## Background
We supply drive units to a large manufacturer of educational robot kits. It renegotiates the contract every year, and returned units count in those talks, so a unit must be repairable. The kits need a smart servo with a wheel. As a joint it holds a commanded angle; as a drive it turns endlessly. We need 20,000 a year. The maker has a general small-products shop (machining, sheet metal, plastics, rubber, electronics assembly) and the usual suppliers of castings, sintered parts, motors, springs, bearings and fasteners.

## Goals
- Torque at the output: 1.18 N·m (12 kgf·cm) at stall, 0.17 N·m rated.
- Speed: 360°/s unloaded at 7.4 V. Rated draw: 3.3 W.
- Positioning over 320°, read in steps of 0.5° or finer, and endless turning.
- On a level floor: at least 0.15 m/s, with 10 N of the robot's weight on the wheel. Rated pull at the tread: 0.6 kg.
- At least 14 mm of ground clearance with the servo's long side level.
- Survives a jammed wheel for a few seconds.
- Opens with a cross-head screwdriver, without breaking a seam.
- A status light and a printed identification on the outside.

## Constraints
- Body, without its output shaft: at most 50 × 27 × 36 mm. Wheel: at most 65 mm across. Servo and wheel along the axle: at most 50 mm. Together: at most 65 g.
- The kit's brackets take four 2 × 5 screws on 39 × 18 mm. The output lies on the centreline, 6.7 mm inside one short pair. A 3 × 8 pivot screw enters from behind, in line with the output.
- The wheel must exchange with the kit's horns: 25-tooth servo spline, 5.9 mm across, with a 2.6 × 8 thread-cutting screw.
- Supply 7 to 12 V. Units are chained through two four-pin JST PH connectors (2 mm pitch, 2 A) that carry supply and full-duplex TTL serial.
- Indoor floors, with dust and hair.

# The design

## What the wheel and the joint ask for

As a wheel, the unit needs little torque. With 10 N on the tread, even a friction coefficient of 1 lets the tyre slip at 10 N × 28 mm = 0.28 N·m. As a joint, or with the wheel jammed, it can see the full 1.18 N·m. Stall therefore sizes the teeth, pins and case, and the weight on the wheel is a small extra load on the output bearings.

A tread 56 mm across gives 28 − 12 = 16 mm of clearance under a case 24 mm wide. At 60 rpm it runs at 0.18 m/s.

## Fitting a 267:1 train beside the motor

A small brushed motor gives 5.5 mN·m at stall and 16,000 rpm at 7.4 V. For 60 rpm the ratio must be about 267:1.

| Choice | Taken | Alternative | Why it loses |
|---|---|---|---|
| Motor position | Beside the output, under the gears | In line with the output | Pivot screw's pilot 6.8, motor with pinion 16.5, sensor 2.1, lower bearing 2, output gear 5.5, third gear's wheel 3.5 and roof 1.5 add up to 37.9 mm with no gaps; the limit is 36 |
| Stages | Four | Three equal ones | 6.4:1 each needs a last wheel of 58 teeth at module 0.65: 38 mm in a 27 mm body |
| Gear axes | Two pins, one shared by two gears | A straight row, one pin per gear | 9.7 + 37.75 + 7.5 + 1.4 = 56 mm long; the limit is 50 |
| Gear material | Glass-filled PPS | Steel | The four moulded gears hold about 2.4 cm³: 4 g becomes 19 g, and the unit about 71 g |
| Output support | Two ball bearings | Plain moulded bores | Bands of ±0.05 and ±0.04 mm need 0.09 mm of clearance to stay free, so up to 0.18 mm of play |

The first and third gears turn on a pin 11.05 mm from the output. The second gear's pin stands 8.8 mm further on, only 0.3 mm off the motor's axis. A small tower on the deck bridges the motor pinion and carries that pin, and the second gear is a bell that covers the tower.

The height adds up as roof 1.5, gear chamber 12.6, deck 0.9, motor 15 and rear wall 1: 31 mm. The output bearing's boss adds 1.5 mm.

## Torque from motor to tread

The teeth are 9:51, 11:48, 9:35 and 9:25, or 267:1. At 95% per mesh, stall gives 5.5 mN·m × 267 × 0.81 = 1.19 N·m. Rated torque takes a seventh of the motor's stall torque, so speed falls to about 51 rpm under that load.

The last mesh carries 1.18 N·m / 8.125 mm = 145 N. Over a 4.9 mm face at module 0.65 that is 46 MPa nominal; tooth form and root notch bring it to about 150 MPa, an estimate still to be tested. Unfilled acetal yields near 65 MPa. PPS-GF40 bears about 190 MPa, a margin of a little under 1.3. The module grows from 0.3 to 0.65 along the train because the load does.

The shaft is weakest below the wheel, where the spline's root is 5.3 mm and the screw pilot 2.3 mm. Stall puts 1,180 N·mm / 28 mm³ = 42 MPa of shear there. The spline's notches and the bending from a jammed wheel come on top, and have to be worked out before release.

## Holding the axes

The bearings' centres are 15.2 mm apart, one on each side of the output gear. The mesh pushes with 145 / cos 22.5° = 157 N, which splits into about 73 N above and 84 N below. The wheel's 10 N, 9 mm outside the upper bearing, adds 16 N there. If the wheel jams at its tread, 1.18 N·m / 28 mm = 42 N pushes there too and adds 67 N. That makes up to 156 N above or, pushing the other way, 115 N below. Both bearings' static ratings have to be confirmed with their supplier.

The third gear loads its pin with 145 + 64 N. The cover's seat takes (145 × 5.75 + 64 × 10.3) / 10.75 = 139 N. On 1.5 × 2.05 mm of contact that is 45 MPa, more than ABS would stand for long, so the case is PBT-GF30. The pins are hardened steel, trapped at both ends.

## Pieces and how they are made

At 20,000 a year, moulds suit nearly every shape.

| Piece | Material | Process | What it asks of the shape |
|---|---|---|---|
| Gear cover, middle case, rear cover | PBT-GF30 | Injection moulding | Walls near 1.4 mm with 0.6° of draft; bearing and pin seats without draft |
| First, second and third gear | PPS-GF40 | Injection moulding | Fed through the bore, so no weld line crosses a tooth |
| Output gear | PPS-GF40 | Injection moulding | Gear, journals, spline and sensor tail in one; fed at the tail's end |
| Motor pinion | Brass C360 | Turning and hobbing | Open at both ends for the hob |
| Wheel | ABS | Injection moulding | Hub cored from behind |
| Tyre | Natural rubber | Compression moulding | Groove shallow enough to stretch off the tool |
| LED window | PC | Injection moulding | Stepped round rod |
| Label | PET film | Die cutting | Flat outline |
| Board | FR4 | Etched and populated | 20.2 × 20.2 mm, cut back at the screw columns |

Bought parts are the motor, endless potentiometer, bearings (6 × 10 × 3 sealed and flanged, 5 × 8 × 2), pins, shim, connectors and screws.

## Wheel straight on the spline

The wheel is a push fit, 0.04 mm tight, and the horn screw keeps it on. A horn disc between them would add a part and move the load outward. The hub stops 1 mm short of the bearing boss. The tyre's bore is 3% under the rim, and a ridge on the rim locks into its groove.

## Reading the angle, limiting the current

The potentiometer sits on the board under the output, and the shaft's flatted tail turns it directly, so it reads behind the backlash. Its 333° track covers the 320°. Ten bits give 0.33° a step.

A 50 mΩ shunt lets the controller cut each pulse at 1.5 A. Stall torque is thus the same at 12 V as at 7.4 V. Overload protection turns the bridge off after a few seconds.

Two 0.6 mm leads run round the motor can to a plug on the board. No wire crosses the turning joint. The two bus sockets open into recesses at the sides of the rear cover.

## Building and opening it

1. The lower bearing is pressed into the deck. The motor, with its pinion on, is glued in from behind.
2. The board goes onto its ledges, the motor's plug goes in, and the rear cover follows.
3. The case stands on its rear. The first gear is lowered beside the tower and slid 2.6 mm into mesh; then come both pins, the second gear, output gear and third gear.
4. A shim is picked for 0.05 mm of end play. The gear cover goes straight down, and four 2 × 16 screws enter from behind.
5. Label, wheel with tyre, and wheel screw finish it.

The screws end 6 mm below the bracket seats, which leaves room for the bracket screws in the same holes.

## Check against the brief

| Target | Verdict |
|---|---|
| 1.18 N·m stall, 0.17 N·m rated | Stall to be tested: 1.19 N·m by calculation at 7.4 V, only 1% over, with 95% per mesh assumed. At 7 V it is missed, 1.19 × 7 / 7.4 = 1.13 N·m: the motor needs more stall torque, unless the buyer answers that the target is for 7.4 V. Rated torque is a seventh of stall, but leaves 3.3 − 0.9 = 2.4 W of heat in the closed case; the motor's temperature is still to be worked out and measured |
| 360°/s unloaded | Missed by calculation, and still to be tested: 16,000 / 267 = 59.9 rpm, or 359°/s, before the train's own drag. The motor must run faster at no less stall torque, by a margin to be worked out from the measured drag; it then draws more at stall, so the 1.5 A limit must rise with it, within the connectors' 2 A |
| 3.3 W rated draw | To be tested |
| 320°, steps of 0.5°, endless | Met: 333° track, 0.33° steps, no hard stop |
| 0.15 m/s on the level | Met, about 0.18; near 0.15 at rated torque |
| 0.6 kg pull | Met by calculation: 0.17 / 0.0286 = 5.94 N with the tyre stretched on, against 5.89 N. A tyre moulded 57 mm across would give 0.17 / 0.0291 = 5.84 N and miss by 1%. 5.94 N is only 1% over, so the tread is to be measured on the rim. Grip on dusty floors is to be tested |
| 10 N on the wheel | Met: 16 N at the upper bearing, where a static rating near 200 N is usual for the size |
| 14 mm clearance | Met, 16 mm |
| Jammed wheel | To be tested |
| Opens with a screwdriver | Met for opening; but the motor is glued in and is replaced with the middle case. Repair stays open: the motor needs a fixing that comes undone, or the buyer must agree to that swap |
| Light and identification | Met for the light. The label's print isn't in the model yet; spokes cross the label and the rim hides its last 3 mm, which the print must avoid |
| Body size | Met, 45 × 24 × 32.5 mm |
| Wheel 65 mm | Met: 56 mm as moulded, about 57 mm stretched on |
| 50 mm along the axle | Met, 44 mm |
| 65 g | Met, 56 g |
| Brackets, pivot, horns | Met for brackets and horns; the pivot's pilot is 6.8 mm deep, so its 8 mm screw needs at least 1.2 mm of bracket or horn under the head, a thickness to be asked of the buyer |
| 7 to 12 V, chained bus | Met for the supply, within 2 A: four units at rated load, but only one at stall, so the host must lower the current limits or feed units separately. The serial lines have still to be added to the board's design |
| Dust and hair | To be tested; the shaft's bearing is sealed, the seams have no gasket |

The weak spot is the plastic train. There is no slip clutch, so repeated stalls or a hard stop at full speed can break teeth. Under stall the middle pin bends and loads one end of the last mesh harder. The 150 MPa leaves out fatigue, shock and this uneven load. They must be reckoned before release, and the train given a clutch or wider gears if the teeth can't bear them. Backlash at the output is estimated at 1.5°. Where moulding errors add up, a mesh can run tight, so every unit is run before it ships.

The model that follows still has the 16,000 rpm motor and its 1.5 A limit; both must change before release.

design.py (build123d, millimetres) builds the pieces and their assembly, and ends with product, the parts list, where each made piece names the folder of its shop programs. Its other words: bodies: what moves as one, the first standing still; joins: how the copies of a body hold; joints: a tree, each at 0 in the pose drawn; couples: gears, screws, belts and cables; cables: drawn only; order: each copy with the way it comes from, and how far; show: about six seconds of the product at work; yearly: how many are made in a year; spec: the ratings, loads, sizes and flows of such a product; drives: what moves each axis; tools: tool points with their payload; tolerances: datums, sizes and fits that matter, by piece. Part 1 of 2:

FILE: design.py
"""Serial-bus smart servo (12 kgf cm, 7 to 12 V, plastic gears) with its tyred wheel.

The servo's own frame: X along the case from the output toward the motor, Y across it, Z along the
output toward the wheel. Z = 0 is the seam between gear cover and middle case.
"""

import math
from collections import namedtuple

from build123d import *


# ---- Case
CASE_L, CASE_W, CASE_H, CASE_R = 45, 24, 31, 3
NEAR_X = -9.7
FAR_X = NEAR_X + CASE_L
FRONT_Z, SEAM_Z, RIM_Z = 7, -16, -19
REAR_Z = FRONT_Z - CASE_H
WALL, ROOF = 1.4, 1.5
DRAFT = 0.6
TAPER = math.tan(math.radians(DRAFT))
EDGE_R, SEAM_BREAK, SEAM_GROOVE, SEAM_PAD_W = 0.5, 0.15, 0.3, 5.8
LEAD_IN, PLAY, INSIDE_R, HUB_FILLET_R = 0.3, 0.1, 0.35, 0.8
# Precision fits, on the diameter. Their steel is lapped at try-out to the middle of the band, and the mouldings are gauged to it.
TIGHT, SLIP = 0.02, 0.02  # the bearings' outer rings in their seats, and the output shaft in their inner rings
PIN_SLIP, BORE_PLAY = 0.02, 0.05  # the gear pins in the blind seats that trap them, and the gears on the pins
PIN_BAND, SHAFT_BAND, SEAT_BAND = 0.032, 0.04, 0.05  # each way: holes for the pins, the journals and the motor's pilot, the bearings' seats
PINION_BAND = 0.02  # the most that the pinion's bore may be over size on the knurl
NEAR_ZONE, FAR_ZONE = 0.1, 0.11  # position tolerances of the middle pin's seats, and of the second pin's and the motor's
CRUSH, CRUSH_RIB_D = 0.03, 0.4  # the ribs on the output shaft's tail
CORNER_Y = CASE_W / 2 - CASE_R
CORNERS = [(x, y) for x in (NEAR_X + CASE_R, FAR_X - CASE_R) for y in (-CORNER_Y, CORNER_Y)]

# ---- Gear cover
SLOPE_X, SLOPE_END_Z = 25.5, 3.9
POCKET_Z, POCKET_REACH, POCKET_R, POCKET_BLEND, POCKET_EDGE_R = 3, 2.4, 1.5, 0.4, 0.3
SCALLOP_W, SCALLOP_DEPTH = 3.2, 0.7
MOUNT_PILOT_D = 1.6  # takes the case screws from behind, and leaves 6 mm for the bracket screws (2 x 5 or 2 x 6) from the front
POST_D, POST_Z, PIN_BOSS_D, PIN_FLOOR_Z = 4, -9, 3.6, 6.3
SECOND_BOSS_D = 2.6  # the boss over the second pin stays outside the sweep of gear 3's teeth
SEAT_BOSS_D, FLANGE_ROOM_D, GEAR_RELIEF_D = 12.8, 11.5, 17.8
LABEL_W, LABEL_END_X, LABEL_HOLLOW_R, LABEL_START_X, LABEL_R, LABEL_T = 17.4, 25.2, 10.7, 8.2, 0.6, 0.2

# ---- Middle case
DECK_Z, DECK_T = -7.1, 0.9
UNDER_Z = DECK_Z - DECK_T
RIB_T, RIB_Z, CROSS_WALL_Z, BUTTRESS_Y, SKIN = 1.1, -14.5, -11.4, 3, 0.8
COLUMN_REACH, SCREW_CLEAR_D, SPIGOT_H = 2.9, 2.3, 1.2
TOWER_D, TOWER_BORE, TOWER_ROOM_Z, TOWER_Z, TOWER_WINDOW_X = 6.2, 4.25, -5.3, -4.3, 19.1
SHUT_OFF_DRAFT, SHUT_OFF_STEP = 3, 0.35
LOW_SEAT_BOSS_D, LOW_SEAT_HOLE_D, LOW_PIN_BOSS_D = 10.4, 7, 3
LEDGE_XS, LEDGE_L, LEDGE_Y = (-3.1, 11), 1.8, 9.1

# ---- Rear cover; a hump is (from X, to X, width, corner radius, edge radius)
REAR_FLOOR, HUMP_WALL, HUMP_DRAFT, MOTOR_RELIEF = 1.2, 1, 8, 0.2
FINGER_XS, PIP_D, PIP_H = (-2.8, 10.6), 0.6, 0.2
HUMPS = [(-8.4, -0.3, 13, 2.5, 0.8), (-4, 15, 8, 2.5, 0.8), (10.6, 29.4, 20.2, 3.5, 2), (25, 32.6, 13, 2.5, 1.5)]
LUG_X, LUG_Y, LUG_L, LUG_W, LUG_Z = 33.2, 4.5, 3.2, 3.4, -20.7
SIDE_RELIEF_XS, SIDE_RELIEF = (12.5, 17.6), 0.3
PIVOT_PILOT_D, PIVOT_DEPTH, PIVOT_BOSS_D = 2.5, 6.8, 6.6  # pilot for the 3 x 8 screw of an idler horn
WINDOW_X, WINDOW_D, WINDOW_BODY_D, WINDOW_L = 5.9, 2.6, 3.4, 8.6

# Shift, addendum, dedendum and backlash are in modules. Gears 1 and 3 share the middle pin, so meshes 2 and 3 share their centres.
# The wheels' teeth in meshes 3 and 4 are stubbed, so that their tips clear the pinions' full-round roots.
Teeth = namedtuple("Teeth", "count shift addendum")
Mesh = namedtuple("Mesh", "module pressure_angle centres pinion wheel")
MESH_1 = Mesh(0.3, 20, 9.1, Teeth(9, 0.4, 0.95), Teeth(51, -0.15, 1.05))
MESH_3 = Mesh(0.4, 22.5, 8.8, Teeth(9, 0.15, 1.05), Teeth(35, -0.15, 0.8))
MESH_2 = Mesh(0.3, 22.5, MESH_3.centres, Teeth(11, 0.4, 0.95), Teeth(48, -0.55, 0.95))
MESH_4 = Mesh(0.65, 22.5, 11.05, Teeth(9, 0.15, 1.05), Teeth(25, -0.15, 0.8))
DEDENDUM, BACKLASH, SMALL_LEAD_IN = 1.2, 0.05, 0.15
MIDDLE_X = MESH_4.centres
SECOND_X, MOTOR_X = MIDDLE_X + MESH_3.centres, MIDDLE_X + MESH_1.centres
MIDDLE_PIN_D, MIDDLE_PIN_L, SECOND_PIN_D, SECOND_PIN_L = 1.5, 16, 1, 10
MIDDLE_BORE, SECOND_BORE = MIDDLE_PIN_D + BORE_PLAY, SECOND_PIN_D + BORE_PLAY
PIN_TOP_Z = PIN_FLOOR_Z - PLAY
PINION_Z, PINION_L, PINION_BORE = -7.1, 1.5, 1
GEAR_1_Z, GEAR_1_FACE, GEAR_1_PINION, THRUST_D, THRUST_H = -6.85, 1, 2.2, 3.4, 0.2
GEAR_2_Z, GEAR_2_FACE, BELL_D, BELL_BORE, BELL_H, BELL_TOP, GEAR_2_PINION = -5.35, 1.4, 9.6, 7.6, 6.6, 1.2, 3.9
BELL_HUB_D, BELL_HUB_Z = 3.2, 3.25
GEAR_3_Z, GEAR_3_PINION, GEAR_3_FACE, GEAR_3_DISH_D, GEAR_3_DISH = -3.6, 5.25, 3.5, 10.6, 1.4
OUTPUT_Z, OUTPUT_FACE, OUTPUT_DISH_D, OUTPUT_DISH = -4.2, 5.5, 11, 1.5
NECK_D, WAIST_D, SHAFT_TOP_Z = 7, 5.8, 12.9  # the shoulders have the bearings' abutment diameters
END_PLAY, SHIM_T = 0.05, 0.2  # the shim is picked to leave this end play, half of what the sensor's rotor can float
TAIL_D, TAIL_FLAT, TAIL_Z, CORE_D, CORE_Z = 3.9, 1.48, -12, 2, -7.5
SPLINE_TEETH, SPLINE_D, SPLINE_ROOT_D, SPLINE_TIGHT = 25, 5.9, 5.3, 0.04  # the 25-tooth servo spline, a light push fit in the wheel
WHEEL_SCREW_PILOT_D, WHEEL_SCREW_PILOT_L = 2.3, 7.6  # 0.88 d of the 2.6 x 8 horn screw, which cuts its thread in the stiff resin

# ---- Bought parts; a bearing is (bore, outside, width)
TOP_BEARING, TOP_FLANGE_D, TOP_FLANGE_T = (6, 10, 3), 11.2, 0.6  # MF106-2RS, sealed
LOW_BEARING = (5, 8, 2)  # MR85
RING_T, RACE_DEPTH, RING_GAP = 0.6, 0.2, 0.03
TOP_BEARING_Z, LOW_BEARING_Z = FRONT_Z - ROOF, DECK_Z - PLAY - LOW_BEARING[2]
SEAT_BOSS_Z = TOP_BEARING_Z + TOP_BEARING[2]
MOTOR_D, MOTOR_FLATS, MOTOR_L, MOTOR_BOSS_D, GLUE_GAP = 17, 15, 15, 4.2, 0.05
KNURL_D = 1.04  # the motor shaft's end, over its straight knurl
MOTOR_END, ARMATURE_D, ARMATURE_L, COMMUTATOR_D, TAB_Y, TAB_Z, TAB_L = 1, 11.4, 9, 3.5, 1.4, -20.8, 1.6
SENSOR_LEAD_X, SENSOR_LEAD_YS, SENSOR_ANCHOR_X = -6.7, (-2.5, 0, 2.5), 5.9
SENSOR_W, SENSOR_X0, SENSOR_X1, SENSOR_H, SENSOR_ROTOR_D, SENSOR_BORE, SENSOR_FLAT = 11, -6.3, 5.5, 2.1, 6, 4, 1.5
SOCKET_L, SOCKET_W, SOCKET_H, SOCKET_PITCH, SOCKET_ROW = 9.9, 4.5, 6, 2, 0.55  # JST PH, 4 pins
SOCKET_X, SOCKET_Y, SOCKET_PLAY, SOCKET_TAIL = 5.35, 6.6, 0.2, 3.4
MOTOR_SOCKET, MOTOR_PLUG, PLUG_PITCH, BLADE_T = (4.2, 4.3, 1.4), (3, 3.6, 1.2), 1.2, 0.3  # JST ACH, 2 pins; width, length, height
MOTOR_SOCKET_X, LEAD_D, LEAD_BEND_R, LEAD_LOOP_R, LEAD_ZS = 9.6, 0.6, 1.9, 9.4, (-15.3, -17)
CASE_SCREW, WHEEL_SCREW = (2, 16), (2.6, 8)  # diameter and length

# ---- Board; it has 0.3 mm or more all round, so that the sensor centres it on the output shaft
BOARD_Z, BOARD_T, BOARD_X0, BOARD_X1, BOARD_W, BOARD_R, BOARD_PLAY = -13.5, 1, -7.85, 12.35, 20.2, 0.5, 0.35
SOCKET_HOLE_D = 0.75

# ---- Wheel and tyre
WHEEL_BACK_Z, WHEEL_FACE_Z, RIM_D, RIM_BORE = 12, 20, 46.3, 44
SPOKES, SPOKE_W, SPOKE_BACK_Z, SPOKE_FALL, FLAT_D = 8, 5, 17.6, 1, 26
ROOT_R, TIP_R = 2.3, 0.8
HOLE_D, HOLE_CIRCLES = 2.2, (25, 15.5)
HOLE_END_Z = SPOKE_BACK_Z - HUB_FILLET_R - PLAY  # the inner holes run through the hub's fillet
HUB_D, HUB_Z, WELL_D, WELL_Z, WHEEL_SCREW_CLEAR_D = 14.4, 9.5, 8, 14, 2.8
HUB_GROOVE_D, HUB_GROOVE_W = 10.6, 1.4
RIDGE_H, RIDGE_W, TYRE_STRETCH = 0.8, 3.2, 0.75  # the tyre's bore is 3 % under the rim
TYRE_D, SHOULDER_R, BACK_SHOULDER_R = 55, 1, 0.5
RIBS, RIB_H, RIB_ROOT_W, RIB_TOP_W, RIB_BACK_Z, RIB_FRONT_Z = 72, 0.5, 1.8, 1.3, 12.5, 18.8
WHEEL_ANGLE, TYRE_ANGLE = 8, 1
POSITION_RANGE = 320

HEEL_Y, HEEL_Z = -CASE_W / 2 - RIM_Z * TAPER + EDGE_R, RIM_Z + EDGE_R
TREAD_R = TYRE_D / 2 + RIB_H
LEAN = math.atan2(HEEL_Z - RIB_BACK_Z, HEEL_Y + TREAD_R) + math.acos(EDGE_R / math.hypot(HEEL_Z - RIB_BACK_Z, HEEL_Y + TREAD_R))
POSE = Location((0, 0, TREAD_R * math.cos(LEAN) - RIB_BACK_Z * math.sin(LEAN)), (90 - math.degrees(LEAN), 0, 0))


# ---- Sketches and features that several pieces share
def outline(inset=0.0):
    """The case's plan, drawn in by inset."""
    with BuildSketch() as plan:
        with Locations((NEAR_X + CASE_L / 2, 0)):
            RectangleRounded(CASE_L - 2 * inset, CASE_W - 2 * inset, CASE_R - inset)
    return plan.sketch


def oblong(x0, x1, width, y=0.0, radius=0.0):
    with BuildSketch() as plan:
        with Locations(((x0 + x1) / 2, y)):
            RectangleRounded(x1 - x0, width, radius) if radius else Rectangle(x1 - x0, width)
    return plan.sketch


def corner_squares(reach, radius):
    """A square over each corner of the case, reaching in past the screw by reach."""
    side = 4 * CASE_R
    with BuildSketch() as plan:
        with Locations(*[(x + math.copysign(side / 2 - reach, x), y + math.copysign(side / 2 - reach, y)) for x, y in CORNERS]):
            RectangleRounded(side, side, radius)
    return plan.sketch


def room(inset, reach):
    """The plan inside the walls and the four corner columns."""
    with BuildSketch() as plan:
        add(outline(inset))
        add(corner_squares(reach, reach), mode=Mode.SUBTRACT)
    return plan.sketch


def drafted(plan, z0, z1, draft=DRAFT):
    """Solids that have this plan at z0 and narrow toward z1."""
    solids = [Solid.extrude_taper(face if face.normal_at().Z > 0 else -face, (0, 0, abs(z1 - z0)), draft) for face in plan.faces()]
    return [(solid if z1 > z0 else solid.mirror(Plane.XY)).translate((0, 0, z0)) for solid in solids]


def pegs(places, d, z0, z1, draft=DRAFT, lead_in=0.0, tip=0.0):
    """Round posts or cored holes, d across at z0 and narrowing toward z1; lead_in flares the start, tip chamfers the end."""
    way = math.copysign(1, z1 - z0)
    r0, r1 = d / 2, d / 2 - abs(z1 - z0) * math.tan(math.radians(draft))
    start = [(r0 + lead_in, z0), (r0, z0 + way * lead_in)] if lead_in else [(r0, z0)]
    end = [(r1, z1 - way * tip), (r1 - tip, z1)] if tip else [(r1, z1)]
    peg = Solid.revolve(section([(0, z0), *start, *end, (0, z1)]), 360, Axis.Z)
    return [peg.translate((x, y, 0)) for x, y in places]


def seat(x, d, z0, z1, lead_in=LEAD_IN):
    """The core of a parallel seat or bore, open at z0."""
    return pegs([(x, 0)], d, z0, z1, draft=0, lead_in=lead_in)


def level_edges(part, *heights):
    return [e for e in part.edges() if any(all(abs((e @ share).Z - z) < 1e-4 for share in (0, 0.5, 1)) for z in heights)]


def inside_corners(part, *heights):
    """The edges at these heights where a wall or boss meets a floor."""
    return ShapeList(e for e in level_edges(part, *heights) if e.is_interior)


def section(points):
    """A face in the XZ plane through (radius, z) points."""
    return Face(Wire.make_polygon([(r, 0, z) for r, z in points]))


def polar(r, angle):
    return r * math.cos(angle), r * math.sin(angle)


def tip_diameter(mesh, teeth):
    return mesh.module * (teeth.count + 2 * (teeth.addendum + teeth.shift))


def involute_gear(mesh, teeth, z):
    """The plan of a spur gear with a tooth on +X. Each root is one arc, tangent to both flanks."""
    pressure, step = math.radians(mesh.pressure_angle), 2 * math.pi / teeth.count
    pitch = mesh.module * teeth.count / 2
    base, root = pitch * math.cos(pressure), pitch - mesh.module * (DEDENDUM - teeth.shift)
    at_base = (math.pi / 2 + 2 * teeth.shift * math.tan(pressure) - BACKLASH) / teeth.count + math.tan(pressure) - pressure

    def root_radius(roll):
        """The bottom of the arc that meets the flanks at this roll angle."""
        turn = step / 2 - at_base + roll
        return base * (1 / math.cos(turn) - math.tan(turn) + roll)

    foot, tip = 0.0, math.tan(math.acos(2 * base / tip_diameter(mesh, teeth)))
    while root_radius(foot) < root:
        foot += 0.001
    points = 5 if teeth.count < 50 else 3  # the tighter involutes take two arcs
    rolls = [foot + (tip - foot) * n / (points - 1) for n in range(points)]
    flank = [(base * math.hypot(1, roll), at_base - roll + math.atan(roll)) for roll in rolls]
    (foot_r, foot_half), (tip_r, tip_half) = flank[0], flank[-1]
    with BuildSketch(Plane.XY.offset(z)) as plan:
        with BuildLine():
            for k in range(teeth.count):
                for side in (-1, 1):
                    for n in range(0, points - 1, 2):
                        ThreePointArc(*[polar(r, k * step + side * half) for r, half in flank[n:n + 3]])
                Line(polar(tip_r, k * step - tip_half), polar(tip_r, k * step + tip_half))
                ThreePointArc(polar(foot_r, k * step + foot_half), polar(root_radius(foot), (k + 0.5) * step), polar(foot_r, (k + 1) * step - foot_half))
        make_face()
    return plan.sketch


def pinion_teeth(mesh, z0, z1):
    """A mesh's pinion, its teeth chamfered at z1, where they slide into mesh."""
    with BuildPart() as teeth:
        extrude(involute_gear(mesh, mesh.pinion, z0), amount=z1 - z0, dir=(0, 0, 1))
        add(pegs([(0, 0)], tip_diameter(mesh, mesh.pinion) + 2 * PLAY, z0, z1, draft=0, tip=SMALL_LEAD_IN + PLAY), mode=Mode.INTERSECT)
    return teeth.part


def wheel_plan(mesh, z):
    return involute_gear(mesh, mesh.wheel, z)


def spline_plan(z, play=0.0):
    step = 2 * math.pi / SPLINE_TEETH
    tooth = [(SPLINE_ROOT_D, -0.36), (SPLINE_D, -0.14), (SPLINE_D, 0.14), (SPLINE_ROOT_D, 0.36)]
    with BuildSketch(Plane.XY.offset(z)) as plan:
        Polygon(*[polar((d + play) / 2, (k + share) * step) for k in range(SPLINE_TEETH) for d, share in tooth], align=None)
    return plan.sketch


def label_plan(grow=0.0):
    with BuildSketch() as plan:
        add(oblong(LABEL_START_X - grow, LABEL_END_X + grow, LABEL_W + 2 * grow))
        Circle(LABEL_HOLLOW_R - grow, mode=Mode.SUBTRACT)
        fillet(plan.vertices(), LABEL_R + grow)
    return plan.sketch


def front_profile(rise):
    """The gear cover seen from the side, its front moved outward by rise: flat, then curving down to the far end."""
    run, fall = FAR_X - SLOPE_X, FRONT_Z - SLOPE_END_Z
    radius = (run**2 + fall**2) / (2 * fall)
    near, far, top = NEAR_X - WALL, FAR_X + WALL, FRONT_Z + rise
    end = (far, FRONT_Z - radius + math.sqrt((radius + rise) ** 2 - (far - SLOPE_X) ** 2))
    with BuildSketch(Plane.XZ) as profile:
        with BuildLine():
            Polyline(end, (far, -WALL), (near, -WALL), (near, top), (SLOPE_X, top))
            TangentArc((SLOPE_X, top), end, tangent=(1, 0))
        make_face()
    return profile.sketch


# ---- Made pieces
def make_gear_cover():
    rise = SCALLOP_DEPTH / 2
    # An oversize front with the four corner pockets and their shallow bevels; the cover is trimmed to it.
    with BuildPart() as scalloped:
        extrude(front_profile(rise), amount=CASE_W / 2 + WALL, both=True)
        add(drafted(corner_squares(POCKET_REACH + PLAY, POCKET_R), FRONT_Z + WALL, -2 * WALL), mode=Mode.SUBTRACT)
        for x in (NEAR_X + CASE_R, FAR_X - CASE_R):
            front = scalloped.faces().sort_by_distance((x, 0, FRONT_Z + rise))[0]
            brinks = [e for e in front.edges() if CORNER_Y - POCKET_REACH - WALL < abs(e.center().Y) < CASE_W / 2 and NEAR_X < e.center().X < FAR_X]
            chamfer(brinks, 1.5 * SCALLOP_W, SCALLOP_DEPTH + rise, reference=front)
        pocket_walls = scalloped.faces().filter_by(lambda f: TAPER / 2 < f.normal_at().Z < 2 * TAPER)
        fillet([wall.edges().sort_by(Axis.Z)[-1] for wall in pocket_walls], POCKET_BLEND)
    with BuildPart() as hollow:
        add(drafted(room(WALL, POST_D / 2 + PLAY), 0, FRONT_Z))
        extrude(front_profile(-ROOF), amount=CASE_W, both=True, mode=Mode.INTERSECT)
        fillet([e for e in hollow.edges() if min(v.Z for v in e.vertices()) > POCKET_Z - WALL and abs((e @ 0.5).X - SLOPE_X) > PLAY], INSIDE_R)
        add(drafted(corner_squares(POCKET_REACH + WALL, POCKET_R + WALL), FRONT_Z, POCKET_Z - WALL), mode=Mode.SUBTRACT)
        add(pegs([(0, 0)], GEAR_RELIEF_D, 0, POCKET_Z - WALL))
    with BuildPart() as cover:
        add(drafted(outline(), 0, FRONT_Z + WALL))
        extrude(front_profile(0), amount=CASE_W, both=True, mode=Mode.INTERSECT)
        fillet([e for e in cover.edges() if min(v.Z for v in e.vertices()) > POCKET_Z and abs((e @ 0.5).X - SLOPE_X) > PLAY], EDGE_R)
        add(scalloped.part, mode=Mode.INTERSECT)
        # The pockets' floors, blended into their walls and rounded along the outside.
        add(drafted(outline(), 0, POCKET_Z))
        inside = outline(WALL).face().translate((0, 0, POCKET_Z))
        fillet([e for e in level_edges(cover.part, POCKET_Z) if inside.is_inside(e @ 0.5)], POCKET_BLEND)
        fillet([e for e in level_edges(cover.part, POCKET_Z) if not inside.is_inside(e @ 0.5)], POCKET_EDGE_R)
        add(hollow.part, mode=Mode.SUBTRACT)
        # Corner posts locate the cover in the middle case and take the screws.
        add(pegs(CORNERS, POST_D, 0, POST_Z, tip=LEAD_IN))
        add(pegs(CORNERS, MOUNT_PILOT_D, POST_Z, POCKET_Z, draft=0, lead_in=LEAD_IN), mode=Mode.SUBTRACT)
        add(pegs(CORNERS, MOUNT_PILOT_D, POCKET_Z, 0, draft=0, lead_in=LEAD_IN), mode=Mode.SUBTRACT)
        # The upper bearing is pressed into a boss from inside, until its flange lies flush with the roof.
        flange_z = TOP_BEARING_Z + TOP_FLANGE_T
        add(pegs([(0, 0)], SEAT_BOSS_D, TOP_BEARING_Z, SEAT_BOSS_Z, tip=LEAD_IN))
        add(pegs([(0, 0)], FLANGE_ROOM_D, TOP_BEARING_Z, flange_z), mode=Mode.SUBTRACT)
        add(seat(0, TOP_BEARING[1] - TIGHT, flange_z, SEAT_BOSS_Z, SMALL_LEAD_IN), mode=Mode.SUBTRACT)
        # Bosses hold the gear pins' upper ends and keep the gears down.
        for x, d, boss_d, z in ((MIDDLE_X, MIDDLE_PIN_D, PIN_BOSS_D, GEAR_3_Z + GEAR_3_PINION + GEAR_3_FACE - GEAR_3_DISH),
                                (SECOND_X, SECOND_PIN_D, SECOND_BOSS_D, GEAR_2_Z + BELL_H + GEAR_2_PINION)):
            add(pegs([(x, 0)], boss_d, FRONT_Z - ROOF, z + PLAY))
            add(seat(x, d + PIN_SLIP, z + PLAY, PIN_FLOOR_Z, SMALL_LEAD_IN), mode=Mode.SUBTRACT)
        extrude(label_plan(PLAY).translate((0, 0, FRONT_Z - LABEL_T)), amount=LABEL_T, dir=(0, 0, 1), mode=Mode.SUBTRACT)
    return cover.part


def tower_core():
    """The room under the tower, and the window through which gear 1 reaches the motor pinion."""
    with BuildPart() as core:
        add(pegs([(MOTOR_X, 0)], TOWER_D + 2 * SHUT_OFF_STEP, UNDER_Z, TOWER_ROOM_Z, SHUT_OFF_DRAFT))
        add(drafted(oblong(MIDDLE_X, TOWER_WINDOW_X + PLAY, CASE_W), UNDER_Z, TOWER_ROOM_Z, SHUT_OFF_DRAFT), mode=Mode.INTERSECT)
        add(pegs([(MOTOR_X, 0)], TOWER_BORE, UNDER_Z, TOWER_ROOM_Z))
    return core.part


def make_middle_case():
    seam_inset = -SEAM_Z * TAPER
    with BuildPart() as groove:
        extrude(outline(-WALL).translate((0, 0, SEAM_Z)), amount=SEAM_GROOVE)
        extrude(outline(seam_inset + SEAM_GROOVE).translate((0, 0, SEAM_Z)), amount=SEAM_GROOVE, mode=Mode.SUBTRACT)
        extrude(oblong(FAR_X - WALL, FAR_X + 2 * WALL, SEAM_PAD_W).translate((0, 0, SEAM_Z)), amount=SEAM_GROOVE, mode=Mode.SUBTRACT)
    with BuildPart() as case:
        add(drafted(outline(), 0, SEAM_Z))
        chamfer(case.edges().group_by(Axis.Z)[-1], SEAM_BREAK)
        add(groove.part, mode=Mode.SUBTRACT)
        # Gear chamber above the deck, with the corners opened for the cover's posts.
        add(drafted(outline(WALL), 0, DECK_Z), mode=Mode.SUBTRACT)
        fillet(inside_corners(case.part, DECK_Z), INSIDE_R)
        add(pegs(CORNERS, POST_D + PLAY, 0, POST_Z), mode=Mode.SUBTRACT)
        add(pegs([(0, 0)], GEAR_RELIEF_D, 0, OUTPUT_Z - LEAD_IN), mode=Mode.SUBTRACT)
        # Motor and board chamber below it, with screw columns.
        add(drafted(room(WALL + seam_inset / 2, COLUMN_REACH), SEAM_Z, UNDER_Z), mode=Mode.SUBTRACT)
        fillet(inside_corners(case.part, UNDER_Z), INSIDE_R)
        add(pegs(CORNERS, SCREW_CLEAR_D, SEAM_Z, POST_Z), mode=Mode.SUBTRACT)
        add(pegs(CORNERS, POST_D, SEAM_Z, SEAM_Z + SPIGOT_H + PLAY), mode=Mode.SUBTRACT)
        # A cross wall and two buttresses key the motor's flats; side ribs centre it.
        flat = MOTOR_FLATS / 2 + GLUE_GAP
        add(drafted(oblong(MOTOR_X - flat - RIB_T, MOTOR_X - flat, CASE_W - WALL), UNDER_Z, CROSS_WALL_Z))
        for side in (-1, 1):
            add(drafted(oblong(MOTOR_X + flat, FAR_X - WALL / 2, RIB_T, side * BUTTRESS_Y), UNDER_Z, RIB_Z))
            rib_w = (CASE_W - WALL - MOTOR_D) / 2 - GLUE_GAP
            add(drafted(oblong(MOTOR_X - RIB_T / 2, MOTOR_X + RIB_T / 2, rib_w, side * (CASE_W - WALL - rib_w) / 2), UNDER_Z, RIB_Z))
            # Ledges carry the board.
            ledge_w = (CASE_W - WALL) / 2 - LEDGE_Y
            for x in LEDGE_XS:
                add(drafted(oblong(x - LEDGE_L / 2, x + LEDGE_L / 2, ledge_w, side * (LEDGE_Y + ledge_w / 2)), UNDER_Z, BOARD_Z + BOARD_T))
        # Seat of the lower bearing; its shoulder meets the outer ring only.
        add(pegs([(0, 0)], LOW_SEAT_BOSS_D, UNDER_Z, LOW_BEARING_Z - SKIN))
        add(seat(0, LOW_BEARING[1] - TIGHT, DECK_Z, LOW_BEARING_Z), mode=Mode.SUBTRACT)
        add(pegs([(0, 0)], LOW_SEAT_HOLE_D, LOW_BEARING_Z, LOW_BEARING_Z - SKIN), mode=Mode.SUBTRACT)
        # Seat of the middle pin, with a thrust ring for gear 1.
        add(pegs([(MIDDLE_X, 0)], THRUST_D, DECK_Z, DECK_Z + THRUST_H))
        add(pegs([(MIDDLE_X, 0)], LOW_PIN_BOSS_D, UNDER_Z, PIN_TOP_Z - MIDDLE_PIN_L - SKIN))
        add(seat(MIDDLE_X, MIDDLE_PIN_D + PIN_SLIP, DECK_Z + THRUST_H, PIN_TOP_Z - MIDDLE_PIN_L, SMALL_LEAD_IN), mode=Mode.SUBTRACT)
        # The tower bridges the motor pinion and carries the second pin.
        boss_z = GEAR_2_Z + BELL_HUB_Z - PLAY
        add(pegs([(MOTOR_X, 0)], TOWER_D, DECK_Z, TOWER_Z))
        add(pegs([(SECOND_X, 0)], PIN_BOSS_D, TOWER_Z, boss_z))
        fillet(inside_corners(case.part, TOWER_Z, UNDER_Z).filter_by(lambda e: e.is_closed), INSIDE_R)
        add(tower_core(), mode=Mode.SUBTRACT)
        add(seat(SECOND_X, SECOND_PIN_D + PIN_SLIP, boss_z, PIN_TOP_Z - SECOND_PIN_L, SMALL_LEAD_IN), mode=Mode.SUBTRACT)
    return case.part


def socket_openings():
    half = SOCKET_L / 2 + SOCKET_PLAY
    plans = [oblong(SOCKET_X - half, SOCKET_X + half, SOCKET_W + 2 * SOCKET_PLAY, y, LEAD_IN) for y in (-SOCKET_Y, SOCKET_Y)]
    return [solid for plan in plans for solid in drafted(plan, RIM_Z + REAR_FLOOR, RIM_Z)]


def make_rear_cover():
    seam_inset, floor_z, lean = -SEAM_Z * TAPER, RIM_Z + REAR_FLOOR, math.tan(math.radians(HUMP_DRAFT))
    with BuildPart() as cover:
        add(drafted(outline(seam_inset), SEAM_Z, RIM_Z))
        fillet(cover.edges().group_by(Axis.Z)[0], EDGE_R)
        # Humps over pivot, leads and motor leave a recess on each side for the plugs.
        for x0, x1, width, radius, edge in HUMPS:
            hump = drafted(oblong(x0, x1, width, radius=radius), RIM_Z, REAR_Z, HUMP_DRAFT)[0]
            add(hump.fillet(edge, hump.edges().group_by(Axis.Z)[0]))
        for side in (-1, 1):
            add(drafted(oblong(LUG_X - LUG_L / 2, LUG_X + LUG_L / 2, LUG_W, side * LUG_Y), RIM_Z, LUG_Z))
            # A shallow relief in each long side.
            relief_y = CASE_W / 2 - seam_inset - SIDE_RELIEF + WALL / 2
            add(drafted(oblong(*SIDE_RELIEF_XS, WALL, side * relief_y, SIDE_RELIEF), SEAM_Z, RIM_Z, -DRAFT), mode=Mode.SUBTRACT)
        add(drafted(room(WALL + seam_inset / 2, COLUMN_REACH), SEAM_Z, floor_z), mode=Mode.SUBTRACT)
        fillet(inside_corners(cover.part, floor_z), INSIDE_R)
        inset = HUMP_WALL - REAR_FLOOR * lean
        for x0, x1, width, radius, edge in HUMPS:
            hollow = drafted(oblong(x0 + inset, x1 - inset, width - 2 * inset, radius=radius - inset / 2), floor_z, REAR_Z + HUMP_WALL, HUMP_DRAFT)[0]
            add(hollow.fillet(edge / 2, hollow.edges().group_by(Axis.Z)[0]), mode=Mode.SUBTRACT)
        # Spigots locate the cover in the screw columns.
        add(pegs(CORNERS, POST_D - PLAY, SEAM_Z, SEAM_Z + SPIGOT_H, tip=LEAD_IN))
        add(pegs(CORNERS, SCREW_CLEAR_D, RIM_Z, SEAM_Z + SPIGOT_H), mode=Mode.SUBTRACT)
        for side in (-1, 1):
            # Fingers clamp the board on its ledges through pips, which the case screws crush, so that the sensor can't shift.
            finger_w = BOARD_W / 2 - LEDGE_Y
            for x in FINGER_XS:
                add(drafted(oblong(x - RIB_T / 2, x + RIB_T / 2, finger_w, side * (LEDGE_Y + finger_w / 2)), floor_z, BOARD_Z - PLAY))
                add(pegs([(x, side * (LEDGE_Y + finger_w / 2))], PIP_D, BOARD_Z - PLAY, BOARD_Z + PIP_H, draft=30))
                add(drafted(oblong(x - RIB_T / 2, x + RIB_T / 2, 2 * finger_w, side * (LEDGE_Y + finger_w)), floor_z, SEAM_Z))
        add(socket_openings(), mode=Mode.SUBTRACT)
        add(pegs([(MOTOR_X, 0)], MOTOR_BOSS_D + 4 * LEAD_IN, REAR_Z + HUMP_WALL, REAR_Z + HUMP_WALL - MOTOR_RELIEF, draft=45), mode=Mode.SUBTRACT)
        # Rear pivot, in line with the output.
        add(pegs([(0, 0)], PIVOT_BOSS_D, REAR_Z + HUMP_WALL, REAR_Z + PIVOT_DEPTH + HUMP_WALL))
        add(pegs([(0, 0)], PIVOT_PILOT_D, REAR_Z, REAR_Z + PIVOT_DEPTH, lead_in=LEAD_IN), mode=Mode.SUBTRACT)
        add(pegs([(WINDOW_X, 0)], WINDOW_D, REAR_Z + HUMP_WALL, REAR_Z, draft=0), mode=Mode.SUBTRACT)
    return cover.part


def make_led_window():
    with BuildPart() as window:
        add(pegs([(0, 0)], WINDOW_BODY_D, HUMP_WALL, WINDOW_L))
        add(pegs([(0, 0)], WINDOW_D - 2 * GLUE_GAP, HUMP_WALL, 0, draft=0, tip=LEAD_IN))
    return window.part


def make_label():
    with BuildPart() as label:
        extrude(label_plan(), amount=LABEL_T, dir=(0, 0, 1))
    return label.part


def make_motor_pinion():
    with BuildPart() as pinion:
        extrude(involute_gear(MESH_1, MESH_1.pinion, 0), amount=PINION_L, dir=(0, 0, 1))
        add(seat(0, PINION_BORE, 0, PINION_L, PLAY), mode=Mode.SUBTRACT)
    return pinion.part


def gear_bore(d, z0, z1):
    """A gear's running bore, with a lead-in at each end."""
    return seat(0, d, z0, z1, SMALL_LEAD_IN) + seat(0, d, z1, z0, SMALL_LEAD_IN)


def make_gear_1():
    top = GEAR_1_FACE + GEAR_1_PINION
    with BuildPart() as gear:
        extrude(wheel_plan(MESH_1, 0), amount=GEAR_1_FACE, dir=(0, 0, 1))
        add(pinion_teeth(MESH_2, GEAR_1_FACE, top))
        add(gear_bore(MIDDLE_BORE, 0, top), mode=Mode.SUBTRACT)
    return gear.part


def make_gear_2():
    top = BELL_H + GEAR_2_PINION
    with BuildPart() as gear:
        extrude(wheel_plan(MESH_2, 0), amount=GEAR_2_FACE, dir=(0, 0, 1))
        add(pegs([(0, 0)], BELL_D, GEAR_2_FACE, BELL_H))
        add(pinion_teeth(MESH_3, BELL_H, top))
        add(pegs([(0, 0)], BELL_BORE, 0, BELL_H - BELL_TOP), mode=Mode.SUBTRACT)
        add(pegs([(0, 0)], BELL_HUB_D, BELL_H - BELL_TOP, BELL_HUB_Z))
        fillet(inside_corners(gear.part, GEAR_2_FACE, BELL_H - BELL_TOP), INSIDE_R)
        add(gear_bore(SECOND_BORE, BELL_HUB_Z, top), mode=Mode.SUBTRACT)
    return gear.part


def make_gear_3():
    top = GEAR_3_PINION + GEAR_3_FACE
    with BuildPart() as gear:
        extrude(wheel_plan(MESH_3, GEAR_3_PINION), amount=GEAR_3_FACE, dir=(0, 0, 1))
        add(pinion_teeth(MESH_4, GEAR_3_PINION, 0))
        add(pegs([(0, 0)], GEAR_3_DISH_D, top, top - GEAR_3_DISH, tip=LEAD_IN), mode=Mode.SUBTRACT)
        add(gear_bore(MIDDLE_BORE, 0, top - GEAR_3_DISH), mode=Mode.SUBTRACT)
    return gear.part


def make_output_gear():
    top, web_top, web_bottom = OUTPUT_Z + OUTPUT_FACE, OUTPUT_Z + OUTPUT_FACE - OUTPUT_DISH, OUTPUT_Z + OUTPUT_DISH
    top_shoulder, low_shoulder = TOP_BEARING_Z - SHIM_T, LOW_BEARING_Z + LOW_BEARING[2] + END_PLAY
    spline_z, tail_top = SEAT_BOSS_Z + LEAD_IN, LOW_BEARING_Z - LEAD_IN
    with BuildPart() as spline:
        extrude(spline_plan(spline_z), amount=SHAFT_TOP_Z - spline_z)
        add(pegs([(0, 0)], SPLINE_D + 2 * PLAY, spline_z, SHAFT_TOP_Z, draft=0, tip=LEAD_IN), mode=Mode.INTERSECT)
    with BuildPart() as tail:
        add(pegs([(0, 0)], TAIL_D, tail_top, TAIL_Z, draft=0, tip=LEAD_IN))
        extrude(section([(TAIL_FLAT, tail_top), (TAIL_FLAT, TAIL_Z + LEAD_IN), (TAIL_FLAT - LEAD_IN, TAIL_Z), (TAIL_D, TAIL_Z), (TAIL_D, tail_top)]),
                amount=TAIL_D, both=True, mode=Mode.SUBTRACT)
        # Two light ribs behind the flat push it against the sensor's: the reading has no slack, and the tail can still slide.
        spots = [polar((SENSOR_BORE - CRUSH_RIB_D) / 2 + CRUSH, math.pi + side * math.pi / 4) for side in (-1, 1)]
        add(pegs(spots, CRUSH_RIB_D, tail_top, TAIL_Z + 1.5 * LEAD_IN, draft=0, tip=0.4 * CRUSH_RIB_D))
    with BuildPart() as gear:
        extrude(wheel_plan(MESH_4, OUTPUT_Z), amount=OUTPUT_FACE, dir=(0, 0, 1))
        add(pegs([(0, 0)], OUTPUT_DISH_D, top, web_top, tip=LEAD_IN), mode=Mode.SUBTRACT)
        add(pegs([(0, 0)], OUTPUT_DISH_D, OUTPUT_Z, web_bottom, tip=LEAD_IN), mode=Mode.SUBTRACT)
        # Upward: shoulder, journal and spline.
        add(pegs([(0, 0)], NECK_D, top_shoulder, web_top, -DRAFT))
        add(pegs([(0, 0)], TOP_BEARING[0] - SLIP, top_shoulder, spline_z, draft=0))
        add(spline.part)
        # Downward: shoulder, journal, and the flatted tail that turns the sensor.
        add(pegs([(0, 0)], WAIST_D, low_shoulder, web_bottom, -DRAFT))
        fillet(inside_corners(gear.part, web_top, web_bottom).filter_by(lambda e: e.radius < NECK_D * 0.6), HUB_FILLET_R)
        add(pegs([(0, 0)], LOW_BEARING[0] - SLIP, low_shoulder, tail_top, draft=0, tip=LEAD_IN))
        add(tail.part)
        # One blind core: the wheel screw's pilot, then a taper that evens the wall.
        pilot_z = SHAFT_TOP_Z - WHEEL_SCREW_PILOT_L
        add(seat(0, WHEEL_SCREW_PILOT_D, SHAFT_TOP_Z, pilot_z), mode=Mode.SUBTRACT)
        add(pegs([(0, 0)], CORE_D, pilot_z, CORE_Z, tip=LEAD_IN), mode=Mode.SUBTRACT)
    return gear.part


def wheel_holes():
    """The cores of the outer and the inner ring of holes, one on each spoke."""
    return [pegs([polar(circle / 2, 2 * math.pi * k / SPOKES) for k in range(SPOKES)], HOLE_D, WHEEL_FACE_Z, HOLE_END_Z) for circle in HOLE_CIRCLES]


def make_wheel():
    rim, bore, ridge_z = RIM_D / 2, RIM_BORE / 2, SPOKE_BACK_Z - RIDGE_W
    front, back = (WHEEL_FACE_Z - SPOKE_BACK_Z) * TAPER, (SPOKE_BACK_Z - WHEEL_BACK_Z) * TAPER
    spoke_end_z = WHEEL_FACE_Z - SPOKE_FALL
    half = math.pi / SPOKES
    apex = SPOKE_W / 2 / math.sin(half)
    with BuildSketch() as window:
        with Locations(polar(apex, half)):
            Polygon((0, 0), (RIM_D, 0), polar(RIM_D, 2 * half), align=None)
        Circle(bore + front, mode=Mode.INTERSECT)
        fillet(window.vertices().sort_by_distance((0, 0, 0))[1:], TIP_R)
        fillet(window.vertices().sort_by_distance((0, 0, 0))[0], ROOT_R)
    with BuildPart() as wheel:
        revolve(section([
            (0, HUB_Z), (HUB_D / 2, HUB_Z), (HUB_D / 2 + (SPOKE_BACK_Z - HUB_Z) * TAPER, SPOKE_BACK_Z), (bore, SPOKE_BACK_Z),
            (bore + back, WHEEL_BACK_Z), (rim - back, WHEEL_BACK_Z), (rim, ridge_z), (rim + RIDGE_H, ridge_z + LEAD_IN),
            (rim + RIDGE_H, SPOKE_BACK_Z), (rim, SPOKE_BACK_Z), (rim - front, WHEEL_FACE_Z), (bore + front, WHEEL_FACE_Z),
            (bore + (spoke_end_z - SPOKE_BACK_Z) * TAPER, spoke_end_z), (FLAT_D / 2, WHEEL_FACE_Z), (0, WHEEL_FACE_Z)]), Axis.Z)
        fillet(inside_corners(wheel.part, SPOKE_BACK_Z).sort_by(SortBy.RADIUS)[0], HUB_FILLET_R)
        with PolarLocations(0, SPOKES):
            add(drafted(window.sketch, WHEEL_FACE_Z, SPOKE_BACK_Z), mode=Mode.SUBTRACT)
        for holes in wheel_holes():
            add(holes, mode=Mode.SUBTRACT)
        # A groove cores out the hub from behind.
        inner, outer, slope = (HUB_GROOVE_D - HUB_GROOVE_W) / 2, (HUB_GROOVE_D + HUB_GROOVE_W) / 2, (SHAFT_TOP_Z - HUB_Z) * TAPER
        revolve(section([(inner, HUB_Z), (outer, HUB_Z), (outer - slope, SHAFT_TOP_Z), (inner + slope, SHAFT_TOP_Z)]), Axis.Z, mode=Mode.SUBTRACT)
        fillet(inside_corners(wheel.part, SHAFT_TOP_Z), INSIDE_R)
        # The screw's well, and the splined socket behind it.
        add(pegs([(0, 0)], WELL_D, WHEEL_FACE_Z, WELL_Z), mode=Mode.SUBTRACT)
        fillet(inside_corners(wheel.part, WELL_Z), HUB_FILLET_R)
        add(pegs([(0, 0)], WHEEL_SCREW_CLEAR_D, WELL_Z, SHAFT_TOP_Z, draft=0), mode=Mode.SUBTRACT)
        extrude(spline_plan(HUB_Z, -SPLINE_TIGHT), amount=SHAFT_TOP_Z - HUB_Z, mode=Mode.SUBTRACT)
        add(pegs([(0, 0)], SPLINE_D + 2 * LEAD_IN, HUB_Z, HUB_Z + 3 * LEAD_IN, draft=45), mode=Mode.SUBTRACT)
    return wheel.part


def make_tyre():
    tread, bore = TYRE_D / 2, RIM_D / 2 - TYRE_STRETCH
    groove, groove_z = bore + RIDGE_H, SPOKE_BACK_Z - RIDGE_W
    with BuildSketch(Plane.XZ) as wall:
        Polygon((tread, WHEEL_BACK_Z), (tread, WHEEL_FACE_Z), (RIM_D / 2, WHEEL_FACE_Z), (bore, WHEEL_FACE_Z - LEAD_IN),
                (bore, SPOKE_BACK_Z), (groove, SPOKE_BACK_Z), (groove, groove_z + LEAD_IN), (bore, groove_z),
                (bore, WHEEL_BACK_Z + LEAD_IN), (RIM_D / 2, WHEEL_BACK_Z), align=None)
        back, front = wall.vertices().group_by(Axis.X)[-1].sort_by(Axis.Y)
        fillet(front, SHOULDER_R)
        fillet(back, BACK_SHOULDER_R)
    with BuildPart() as tyre:
        revolve(wall.sketch, Axis.Z)
        with BuildSketch(Plane.XY.offset(RIB_BACK_Z)):
            with PolarLocations(tread, RIBS):
                Polygon((-PLAY, -RIB_ROOT_W / 2), (RIB_H, -RIB_TOP_W / 2), (RIB_H, RIB_TOP_W / 2), (-PLAY, RIB_ROOT_W / 2), align=None)
        extrude(amount=RIB_FRONT_Z - RIB_BACK_Z)
    return tyre.part


def board_plan():
    with BuildSketch() as plan:
        add(oblong(BOARD_X0, BOARD_X1, BOARD_W))
        add(corner_squares(COLUMN_REACH + BOARD_PLAY, COLUMN_REACH + BOARD_PLAY), mode=Mode.SUBTRACT)
        fillet([v for v in plan.vertices() if v.X < BOARD_X0 + PLAY or abs(v.Y) > BOARD_W / 2 - PLAY], BOARD_R)
    return plan.sketch


def make_board():
    with BuildPart() as board:
        extrude(board_plan(), amount=BOARD_T, dir=(0, 0, 1))
        with Locations(*[(SOCKET_X, side * (SOCKET_Y + SOCKET_ROW)) for side in (-1, 1)]):
            with GridLocations(SOCKET_PITCH, 0, 4, 1):
                Hole(SOCKET_HOLE_D / 2)
    return board.part


# ---- Bought pieces
def make_motor():
    """Can, end cap and solder tabs; the front face is at z = 0."""
    boss_h = 0.3
    with BuildPart() as motor:
        add(pegs([(0, 0)], MOTOR_D, 0, boss_h - MOTOR_L, draft=0, tip=MOTOR_END))
        Box(MOTOR_FLATS, MOTOR_D, 2 * MOTOR_L, mode=Mode.INTERSECT)
        chamfer(motor.edges().group_by(Axis.Z)[-1], LEAD_IN)
        add(pegs([(0, 0)], MOTOR_BOSS_D, 0, DECK_T - 2 * PLAY, draft=0, tip=LEAD_IN))
        add(pegs([(0, 0)], MOTOR_BOSS_D, boss_h - MOTOR_L, -MOTOR_L, draft=0))
        with Locations(*[((MOTOR_FLATS + TAB_L) / 2, y, TAB_Z - UNDER_Z) for y in (-TAB_Y, TAB_Y)]):
            Box(TAB_L, 1.2, 0.3)
        add(pegs([(0, 0)], ARMATURE_D + 4 * PLAY, -MOTOR_END, 2 * MOTOR_END - MOTOR_L, draft=0), mode=Mode.SUBTRACT)
        add(pegs([(0, 0)], PINION_BORE + PLAY / 2, DECK_T, MOTOR_END / 2 - MOTOR_L, draft=0), mode=Mode.SUBTRACT)
    return motor.part


def make_motor_rotor():
    """Shaft with its knurled end, armature and commutator."""
    with BuildPart() as rotor:
        add(pegs([(0, 0)], PINION_BORE, MOTOR_END / 2 + PLAY - MOTOR_L, PINION_Z + PINION_L - UNDER_Z, draft=0, tip=PLAY))
        add(pegs([(0, 0)], KNURL_D, PINION_Z - UNDER_Z, PINION_Z + PINION_L - PLAY - UNDER_Z, draft=0))  # the knurl is drawn as its envelope
        add(pegs([(0, 0)], COMMUTATOR_D, -MOTOR_END - PLAY, 2 * MOTOR_END + PLAY - MOTOR_L, draft=0))
        add(pegs([(0, 0)], ARMATURE_D, -1.5 * MOTOR_END, -1.5 * MOTOR_END - ARMATURE_L, draft=0))
    return rotor.part


def ball_track(bearing, grow=0.0):
    """The ring that a bearing's balls sweep."""
    bore, outside, width = bearing
    return Solid.make_torus((bore + outside) / 4, (outside - bore) / 4 - RING_T + RACE_DEPTH + grow, Plane.XY.offset(width / 2))


def make_inner_ring(bearing):
    bore, outside, width = bearing
    with BuildPart() as ring:
        Cylinder(bore / 2 + RING_T, width, align=(Align.CENTER, Align.CENTER, Align.MIN))
        Hole(bore / 2)
        add(ball_track(bearing, RING_GAP), mode=Mode.SUBTRACT)
    return ring.part


def make_outer_ring(bearing, flange_d=0.0):
    # Cage, balls and seals are one with the outer ring, standing back from its faces
    bore, outside, width = bearing
    with BuildPart() as ring:
        Cylinder(outside / 2, width, align=(Align.CENTER, Align.CENTER, Align.MIN))
        if flange_d:
            Cylinder(flange_d / 2, TOP_FLANGE_T, align=(Align.CENTER, Align.CENTER, Align.MIN))
        with Locations((0, 0, 0), (0, 0, width)):
            Cylinder(outside / 2 - RING_T, 4 * PLAY, mode=Mode.SUBTRACT)
        Hole(bore / 2 + RING_T + RING_GAP)
        add(ball_track(bearing))
    return ring.part


def make_sensor():
    with BuildPart() as sensor:
        extrude(oblong(SENSOR_X0, SENSOR_X1, SENSOR_W, radius=2), amount=SENSOR_H)
        with Locations(*[(SENSOR_LEAD_X, y, 0.1) for y in SENSOR_LEAD_YS], (SENSOR_ANCHOR_X, 0, 0.1)):
            Box(1.2, 0.8, 0.2)
        Hole(SENSOR_ROTOR_D / 2 + 0.03)
    return sensor.part


def make_sensor_rotor():
    with BuildPart() as rotor:
        with BuildSketch(Plane.XY.offset(PLAY)):
            Circle(SENSOR_BORE / 2)
            add(oblong(SENSOR_FLAT, SENSOR_BORE, SENSOR_BORE), mode=Mode.SUBTRACT)
        hole = extrude(amount=SENSOR_H, mode=Mode.PRIVATE)
        add(pegs([(0, 0)], SENSOR_ROTOR_D, PLAY, SENSOR_H, draft=0))
        add(hole, mode=Mode.SUBTRACT)
        chamfer(rotor.faces().sort_by(Axis.Z)[-1].inner_wires()[0].edges(), SMALL_LEAD_IN)
    return rotor.part


def make_socket():
    """Keyed four-pin header, standing on z = 0."""
    wall, floor = 0.45, 1.6
    with BuildPart() as socket:
        Box(SOCKET_L, SOCKET_W, SOCKET_H, align=(Align.CENTER, Align.CENTER, Align.MIN))
        with Locations((0, 0, floor)):
            Box(SOCKET_L - 2 * wall, SOCKET_W - 2 * wall, SOCKET_H, align=(Align.CENTER, Align.CENTER, Align.MIN), mode=Mode.SUBTRACT)
        with Locations((0, SOCKET_W / 2, floor)):
            Box(2.5 * SOCKET_PITCH, 4 * wall, SOCKET_H, align=(Align.CENTER, Align.CENTER, Align.MIN), mode=Mode.SUBTRACT)
        with Locations((0, SOCKET_ROW, -SOCKET_TAIL)):
            with GridLocations(SOCKET_PITCH, 0, 4, 1):
                Box(0.5, 0.5, SOCKET_TAIL + SOCKET_H - 0.8, align=(Align.CENTER, Align.CENTER, Align.MIN))
    return socket.part


def contact_blades(thickness):
    """The motor socket's two blades, which the plug's contacts grip."""
    with BuildPart() as blades:
        with GridLocations(PLUG_PITCH, 0, 2, 1):
            Box(thickness, 1, 1, align=(Align.CENTER, Align.CENTER, Align.MIN))
    return blades.part


def make_motor_socket():
    """A low two-pin header on z = 0. The plug is pressed down into it, and fits only with its leads toward -y."""
    with BuildPart() as socket:
        Box(*MOTOR_SOCKET, align=(Align.CENTER, Align.CENTER, Align.MIN))
        with Locations((0, -MOTOR_SOCKET[1] / 2, MOTOR_SOCKET[2])):
            Box(MOTOR_PLUG[0] + PLAY, MOTOR_PLUG[1] + PLAY, MOTOR_PLUG[2], align=(Align.CENTER, Align.MIN, Align.MAX), mode=Mode.SUBTRACT)
        add(contact_blades(BLADE_T))
    return socket.part

def make_motor_plug():
    """The housing on the motor's leads, with its contacts, where it sits in its socket."""
    with BuildPart() as plug:
        with Locations((0, -MOTOR_SOCKET[1] / 2, MOTOR_SOCKET[2])):
            Box(*MOTOR_PLUG, align=(Align.CENTER, Align.MIN, Align.MAX))
        chamfer(plug.edges().group_by(Axis.Z)[0], SMALL_LEAD_IN)
        add(contact_blades(BLADE_T - TIGHT), mode=Mode.SUBTRACT)
    return plug.part


def make_shim():
    with BuildPart() as shim:
        Cylinder(NECK_D / 2, SHIM_T, align=(Align.CENTER, Align.CENTER, Align.MIN))
        Hole(TOP_BEARING[0] / 2)
    return shim.part


def make_pin(d, length):
    with BuildPart() as pin:
        Cylinder(d / 2, length, align=(Align.CENTER, Align.CENTER, Align.MIN))
        chamfer(pin.edges().filter_by(GeomType.CIRCLE), d / 10)
    return pin.part


def make_tapping_screw(size):
    """Pan head with a cross recess; the shank points to -z, and its thread isn't drawn."""
    d, length = size
    head_r, head_h = 0.95 * d, 0.83 * d
    with BuildPart() as screw:
        with BuildSketch(Plane.XZ):
            with BuildLine():
                Polyline((0.65 * d, head_h), (0, head_h), (0, -length), (0.1 * d, -length), (d / 2, 0.8 * d - length), (d / 2, 0), (head_r, 0), (head_r, 0.48 * d))
                TangentArc((head_r, 0.48 * d), (0.65 * d, head_h), tangent=(0, 1))
            make_face()
        revolve(axis=Axis.Z)
        with Locations((0, 0, head_h)):
            Box(d, d / 4, 0.9 * d, mode=Mode.SUBTRACT)
            Box(d / 4, d, 0.9 * d, mode=Mode.SUBTRACT)
    return screw.part


# ---- Placing
def ratio(mesh):
    return -mesh.wheel.count / mesh.pinion.count


def meshing(angle, mesh, toward):
    """The angle at which a mesh's pinion, lying in the direction toward, engages its wheel that stands at angle."""
    return (toward + 180 + 180 / mesh.pinion.count + (angle - toward) * ratio(mesh)) % 360


GEAR_3_ANGLE = meshing(WHEEL_ANGLE, MESH_4, 0)
GEAR_2_ANGLE = meshing(GEAR_3_ANGLE, MESH_3, 0)
GEAR_1_ANGLE = meshing(GEAR_2_ANGLE, MESH_2, 180)
PINION_ANGLE = meshing(GEAR_1_ANGLE, MESH_1, 0)


def place(x=0.0, y=0.0, z=0.0, turn=0.0, flip=False):
    return POSE * Location((x, y, z), (180 * flip, 0, turn))


def at(x, y, z):
    return [round(v, 4) for v in place(x, y, z).position]


def way(x, y, z):
    return [round(v, 6) for v in place(x, y, z).position - POSE.position]


def fit(x, z, band, **more):
    """The tolerance, each way, of a piece's bore or journal whose axis passes (x, 0, z)."""
    return {"at": [round(x, 4), 0, round(z, 4)], "size": [-band, band], **more}


def motor_lead(side, z):
    """A lead's way from the plug, past the bus socket's corner, round the can at height z, and down to the tab on this side."""
    start = Vector(MOTOR_SOCKET_X + side * PLUG_PITCH / 2, MOTOR_SOCKET[1] / 2, BOARD_Z - MOTOR_SOCKET[2] + MOTOR_PLUG[2] / 2)
    turn = math.radians(75)
    past = start + LEAD_BEND_R * Vector(1 - math.cos(turn), math.sin(turn))
    points = [(start, (0, 1, 0)), (past, (math.sin(turn), math.cos(turn), 0))] if side < 0 else [(start, (0, 1, 0))]
    for angle in (135, 90, 45):
        x, y = polar(LEAD_LOOP_R, math.radians(angle))
        points.append(((MOTOR_X + x, y, z), (y / LEAD_LOOP_R, -x / LEAD_LOOP_R, 0)))
    points.append(((MOTOR_X + MOTOR_FLATS / 2 + TAB_L - LEAD_D / 2, side * TAB_Y, TAB_Z), (0, 0, -1)))
    return [["case", at(*point), way(*heading)] for point, heading in points]


if __name__ == "__main__":
    case_screw, socket = make_tapping_screw(CASE_SCREW), make_socket()
    assembly = Compound(children=[
        place() * make_middle_case(),  # Middle case-1
        place() * make_gear_cover(),  # Gear cover-1
        place() * make_rear_cover(),  # Rear cover-1
        place(z=FRONT_Z - LABEL_T) * make_label(),  # Label-1
        place(WINDOW_X, 0, REAR_Z) * make_led_window(),  # LED window-1
        *[place(x, y, RIM_Z, flip=True) * case_screw for x, y in CORNERS],  # Case screw
        place(MOTOR_X, 0, UNDER_Z) * make_motor(),  # Motor-1
        place(MOTOR_X, 0, UNDER_Z) * make_motor_rotor(),  # Motor rotor-1
        place(MOTOR_X, 0, PINION_Z, PINION_ANGLE) * make_motor_pinion(),  # Motor pinion-1
        place(MIDDLE_X, 0, PIN_TOP_Z - MIDDLE_PIN_L) * make_pin(MIDDLE_PIN_D, MIDDLE_PIN_L),  # Middle pin-1
        place(SECOND_X, 0, PIN_TOP_Z - SECOND_PIN_L) * make_pin(SECOND_PIN_D, SECOND_PIN_L),  # Second pin-1
        place(MIDDLE_X, 0, GEAR_1_Z, GEAR_1_ANGLE) * make_gear_1(),  # First gear-1
        place(SECOND_X, 0, GEAR_2_Z, GEAR_2_ANGLE) * make_gear_2(),  # Second gear-1
        place(MIDDLE_X, 0, GEAR_3_Z, GEAR_3_ANGLE) * make_gear_3(),  # Third gear-1
        place(turn=WHEEL_ANGLE) * make_output_gear(),  # Output gear-1
        place(z=TOP_BEARING_Z - SHIM_T) * make_shim(),  # Shim-1
        place(z=TOP_BEARING_Z) * make_outer_ring(TOP_BEARING, TOP_FLANGE_D),  # Upper bearing outer ring-1
        place(z=TOP_BEARING_Z) * make_inner_ring(TOP_BEARING),  # Upper bearing inner ring-1
        place(z=LOW_BEARING_Z) * make_outer_ring(LOW_BEARING),  # Lower bearing outer ring-1
        place(z=LOW_BEARING_Z) * make_inner_ring(LOW_BEARING),  # Lower bearing inner ring-1
        place(z=BOARD_Z) * make_board(),  # Board-1
        place(z=BOARD_Z + BOARD_T) * make_sensor(),  # Position sensor-1
        place(z=BOARD_Z + BOARD_T, turn=WHEEL_ANGLE) * make_sensor_rotor(),  # Sensor rotor-1
        *[place(SOCKET_X, y, BOARD_Z, turn, flip=True) * socket for y, turn in ((-SOCKET_Y, 0), (SOCKET_Y, 180))],  # Bus socket
        place(MOTOR_SOCKET_X, 0, BOARD_Z, flip=True) * make_motor_socket(),  # Motor socket-1
        place(MOTOR_SOCKET_X, 0, BOARD_Z, flip=True) * make_motor_plug(),  # Motor plug-1
        place(turn=WHEEL_ANGLE) * make_wheel(),  # Wheel-1
        place(turn=TYRE_ANGLE) * make_tyre(),  # Tyre-1
        place(z=WELL_Z) * make_tapping_screw(WHEEL_SCREW),  # Wheel screw-1
    ])

OUT, IN = way(0, 0, 1), way(0, 0, -1)
MOTOR = "brushed DC motor 17 x 15, knurled shaft 1, 7.4 V, 16000 rpm, 5.5 mN m and 1.5 A at stall"
SENSOR = "endless rotary position sensor, potentiometer 10k, 333 degrees, 4 mm D bore (SV01 type)"
UPPER, LOWER = "sealed flanged ball bearing MF106-2RS, 6 x 10 x 3", "ball bearing MR85, 5 x 8 x 2"

product = {
    "name": "Smart servo with wheel",
    "yearly": 20000,
    "pieces": {
        "Middle case": {"folder": "middle_case", "material": "PBT-GF30", "finish": "black plastic"},
        "Gear cover": {"folder": "gear_cover", "material": "PBT-GF30", "finish": "black plastic"},
        "Rear cover": {"folder": "rear_cover", "material": "PBT-GF30", "finish": "black plastic"},
        "Label": {"folder": "label", "material": "PET", "finish": "#6fc71c plastic"},
        "LED window": {"folder": "led_window", "material": "PC", "finish": "clear"},
        "Motor pinion": {"folder": "motor_pinion", "material": "brass C360", "finish": "brass"},
        "First gear": {"folder": "first_gear", "material": "PPS-GF40", "finish": "grey plastic"},
        "Second gear": {"folder": "second_gear", "material": "PPS-GF40", "finish": "#c9b88f plastic"},
        "Third gear": {"folder": "third_gear", "material": "PPS-GF40", "finish": "dark grey plastic"},
        "Output gear": {"folder": "output_gear", "material": "PPS-GF40", "finish": "black plastic"},
        "Board": {"folder": "board", "material": "FR4", "finish": "green plastic"},
        "Wheel": {"folder": "wheel", "material": "ABS", "finish": "white plastic"},
        "Tyre": {"folder": "tyre", "material": "rubber NR", "finish": "black rubber"},
        "Motor": {"bought": MOTOR, "material": "steel", "finish": "zinc steel", "grams": 11.2},
        "Motor rotor": {"bought": MOTOR, "material": "steel", "finish": "steel", "grams": 5.8},
        "Upper bearing outer ring": {"bought": UPPER, "material": "bearing steel 100Cr6", "finish": "steel", "grams": 0.55},
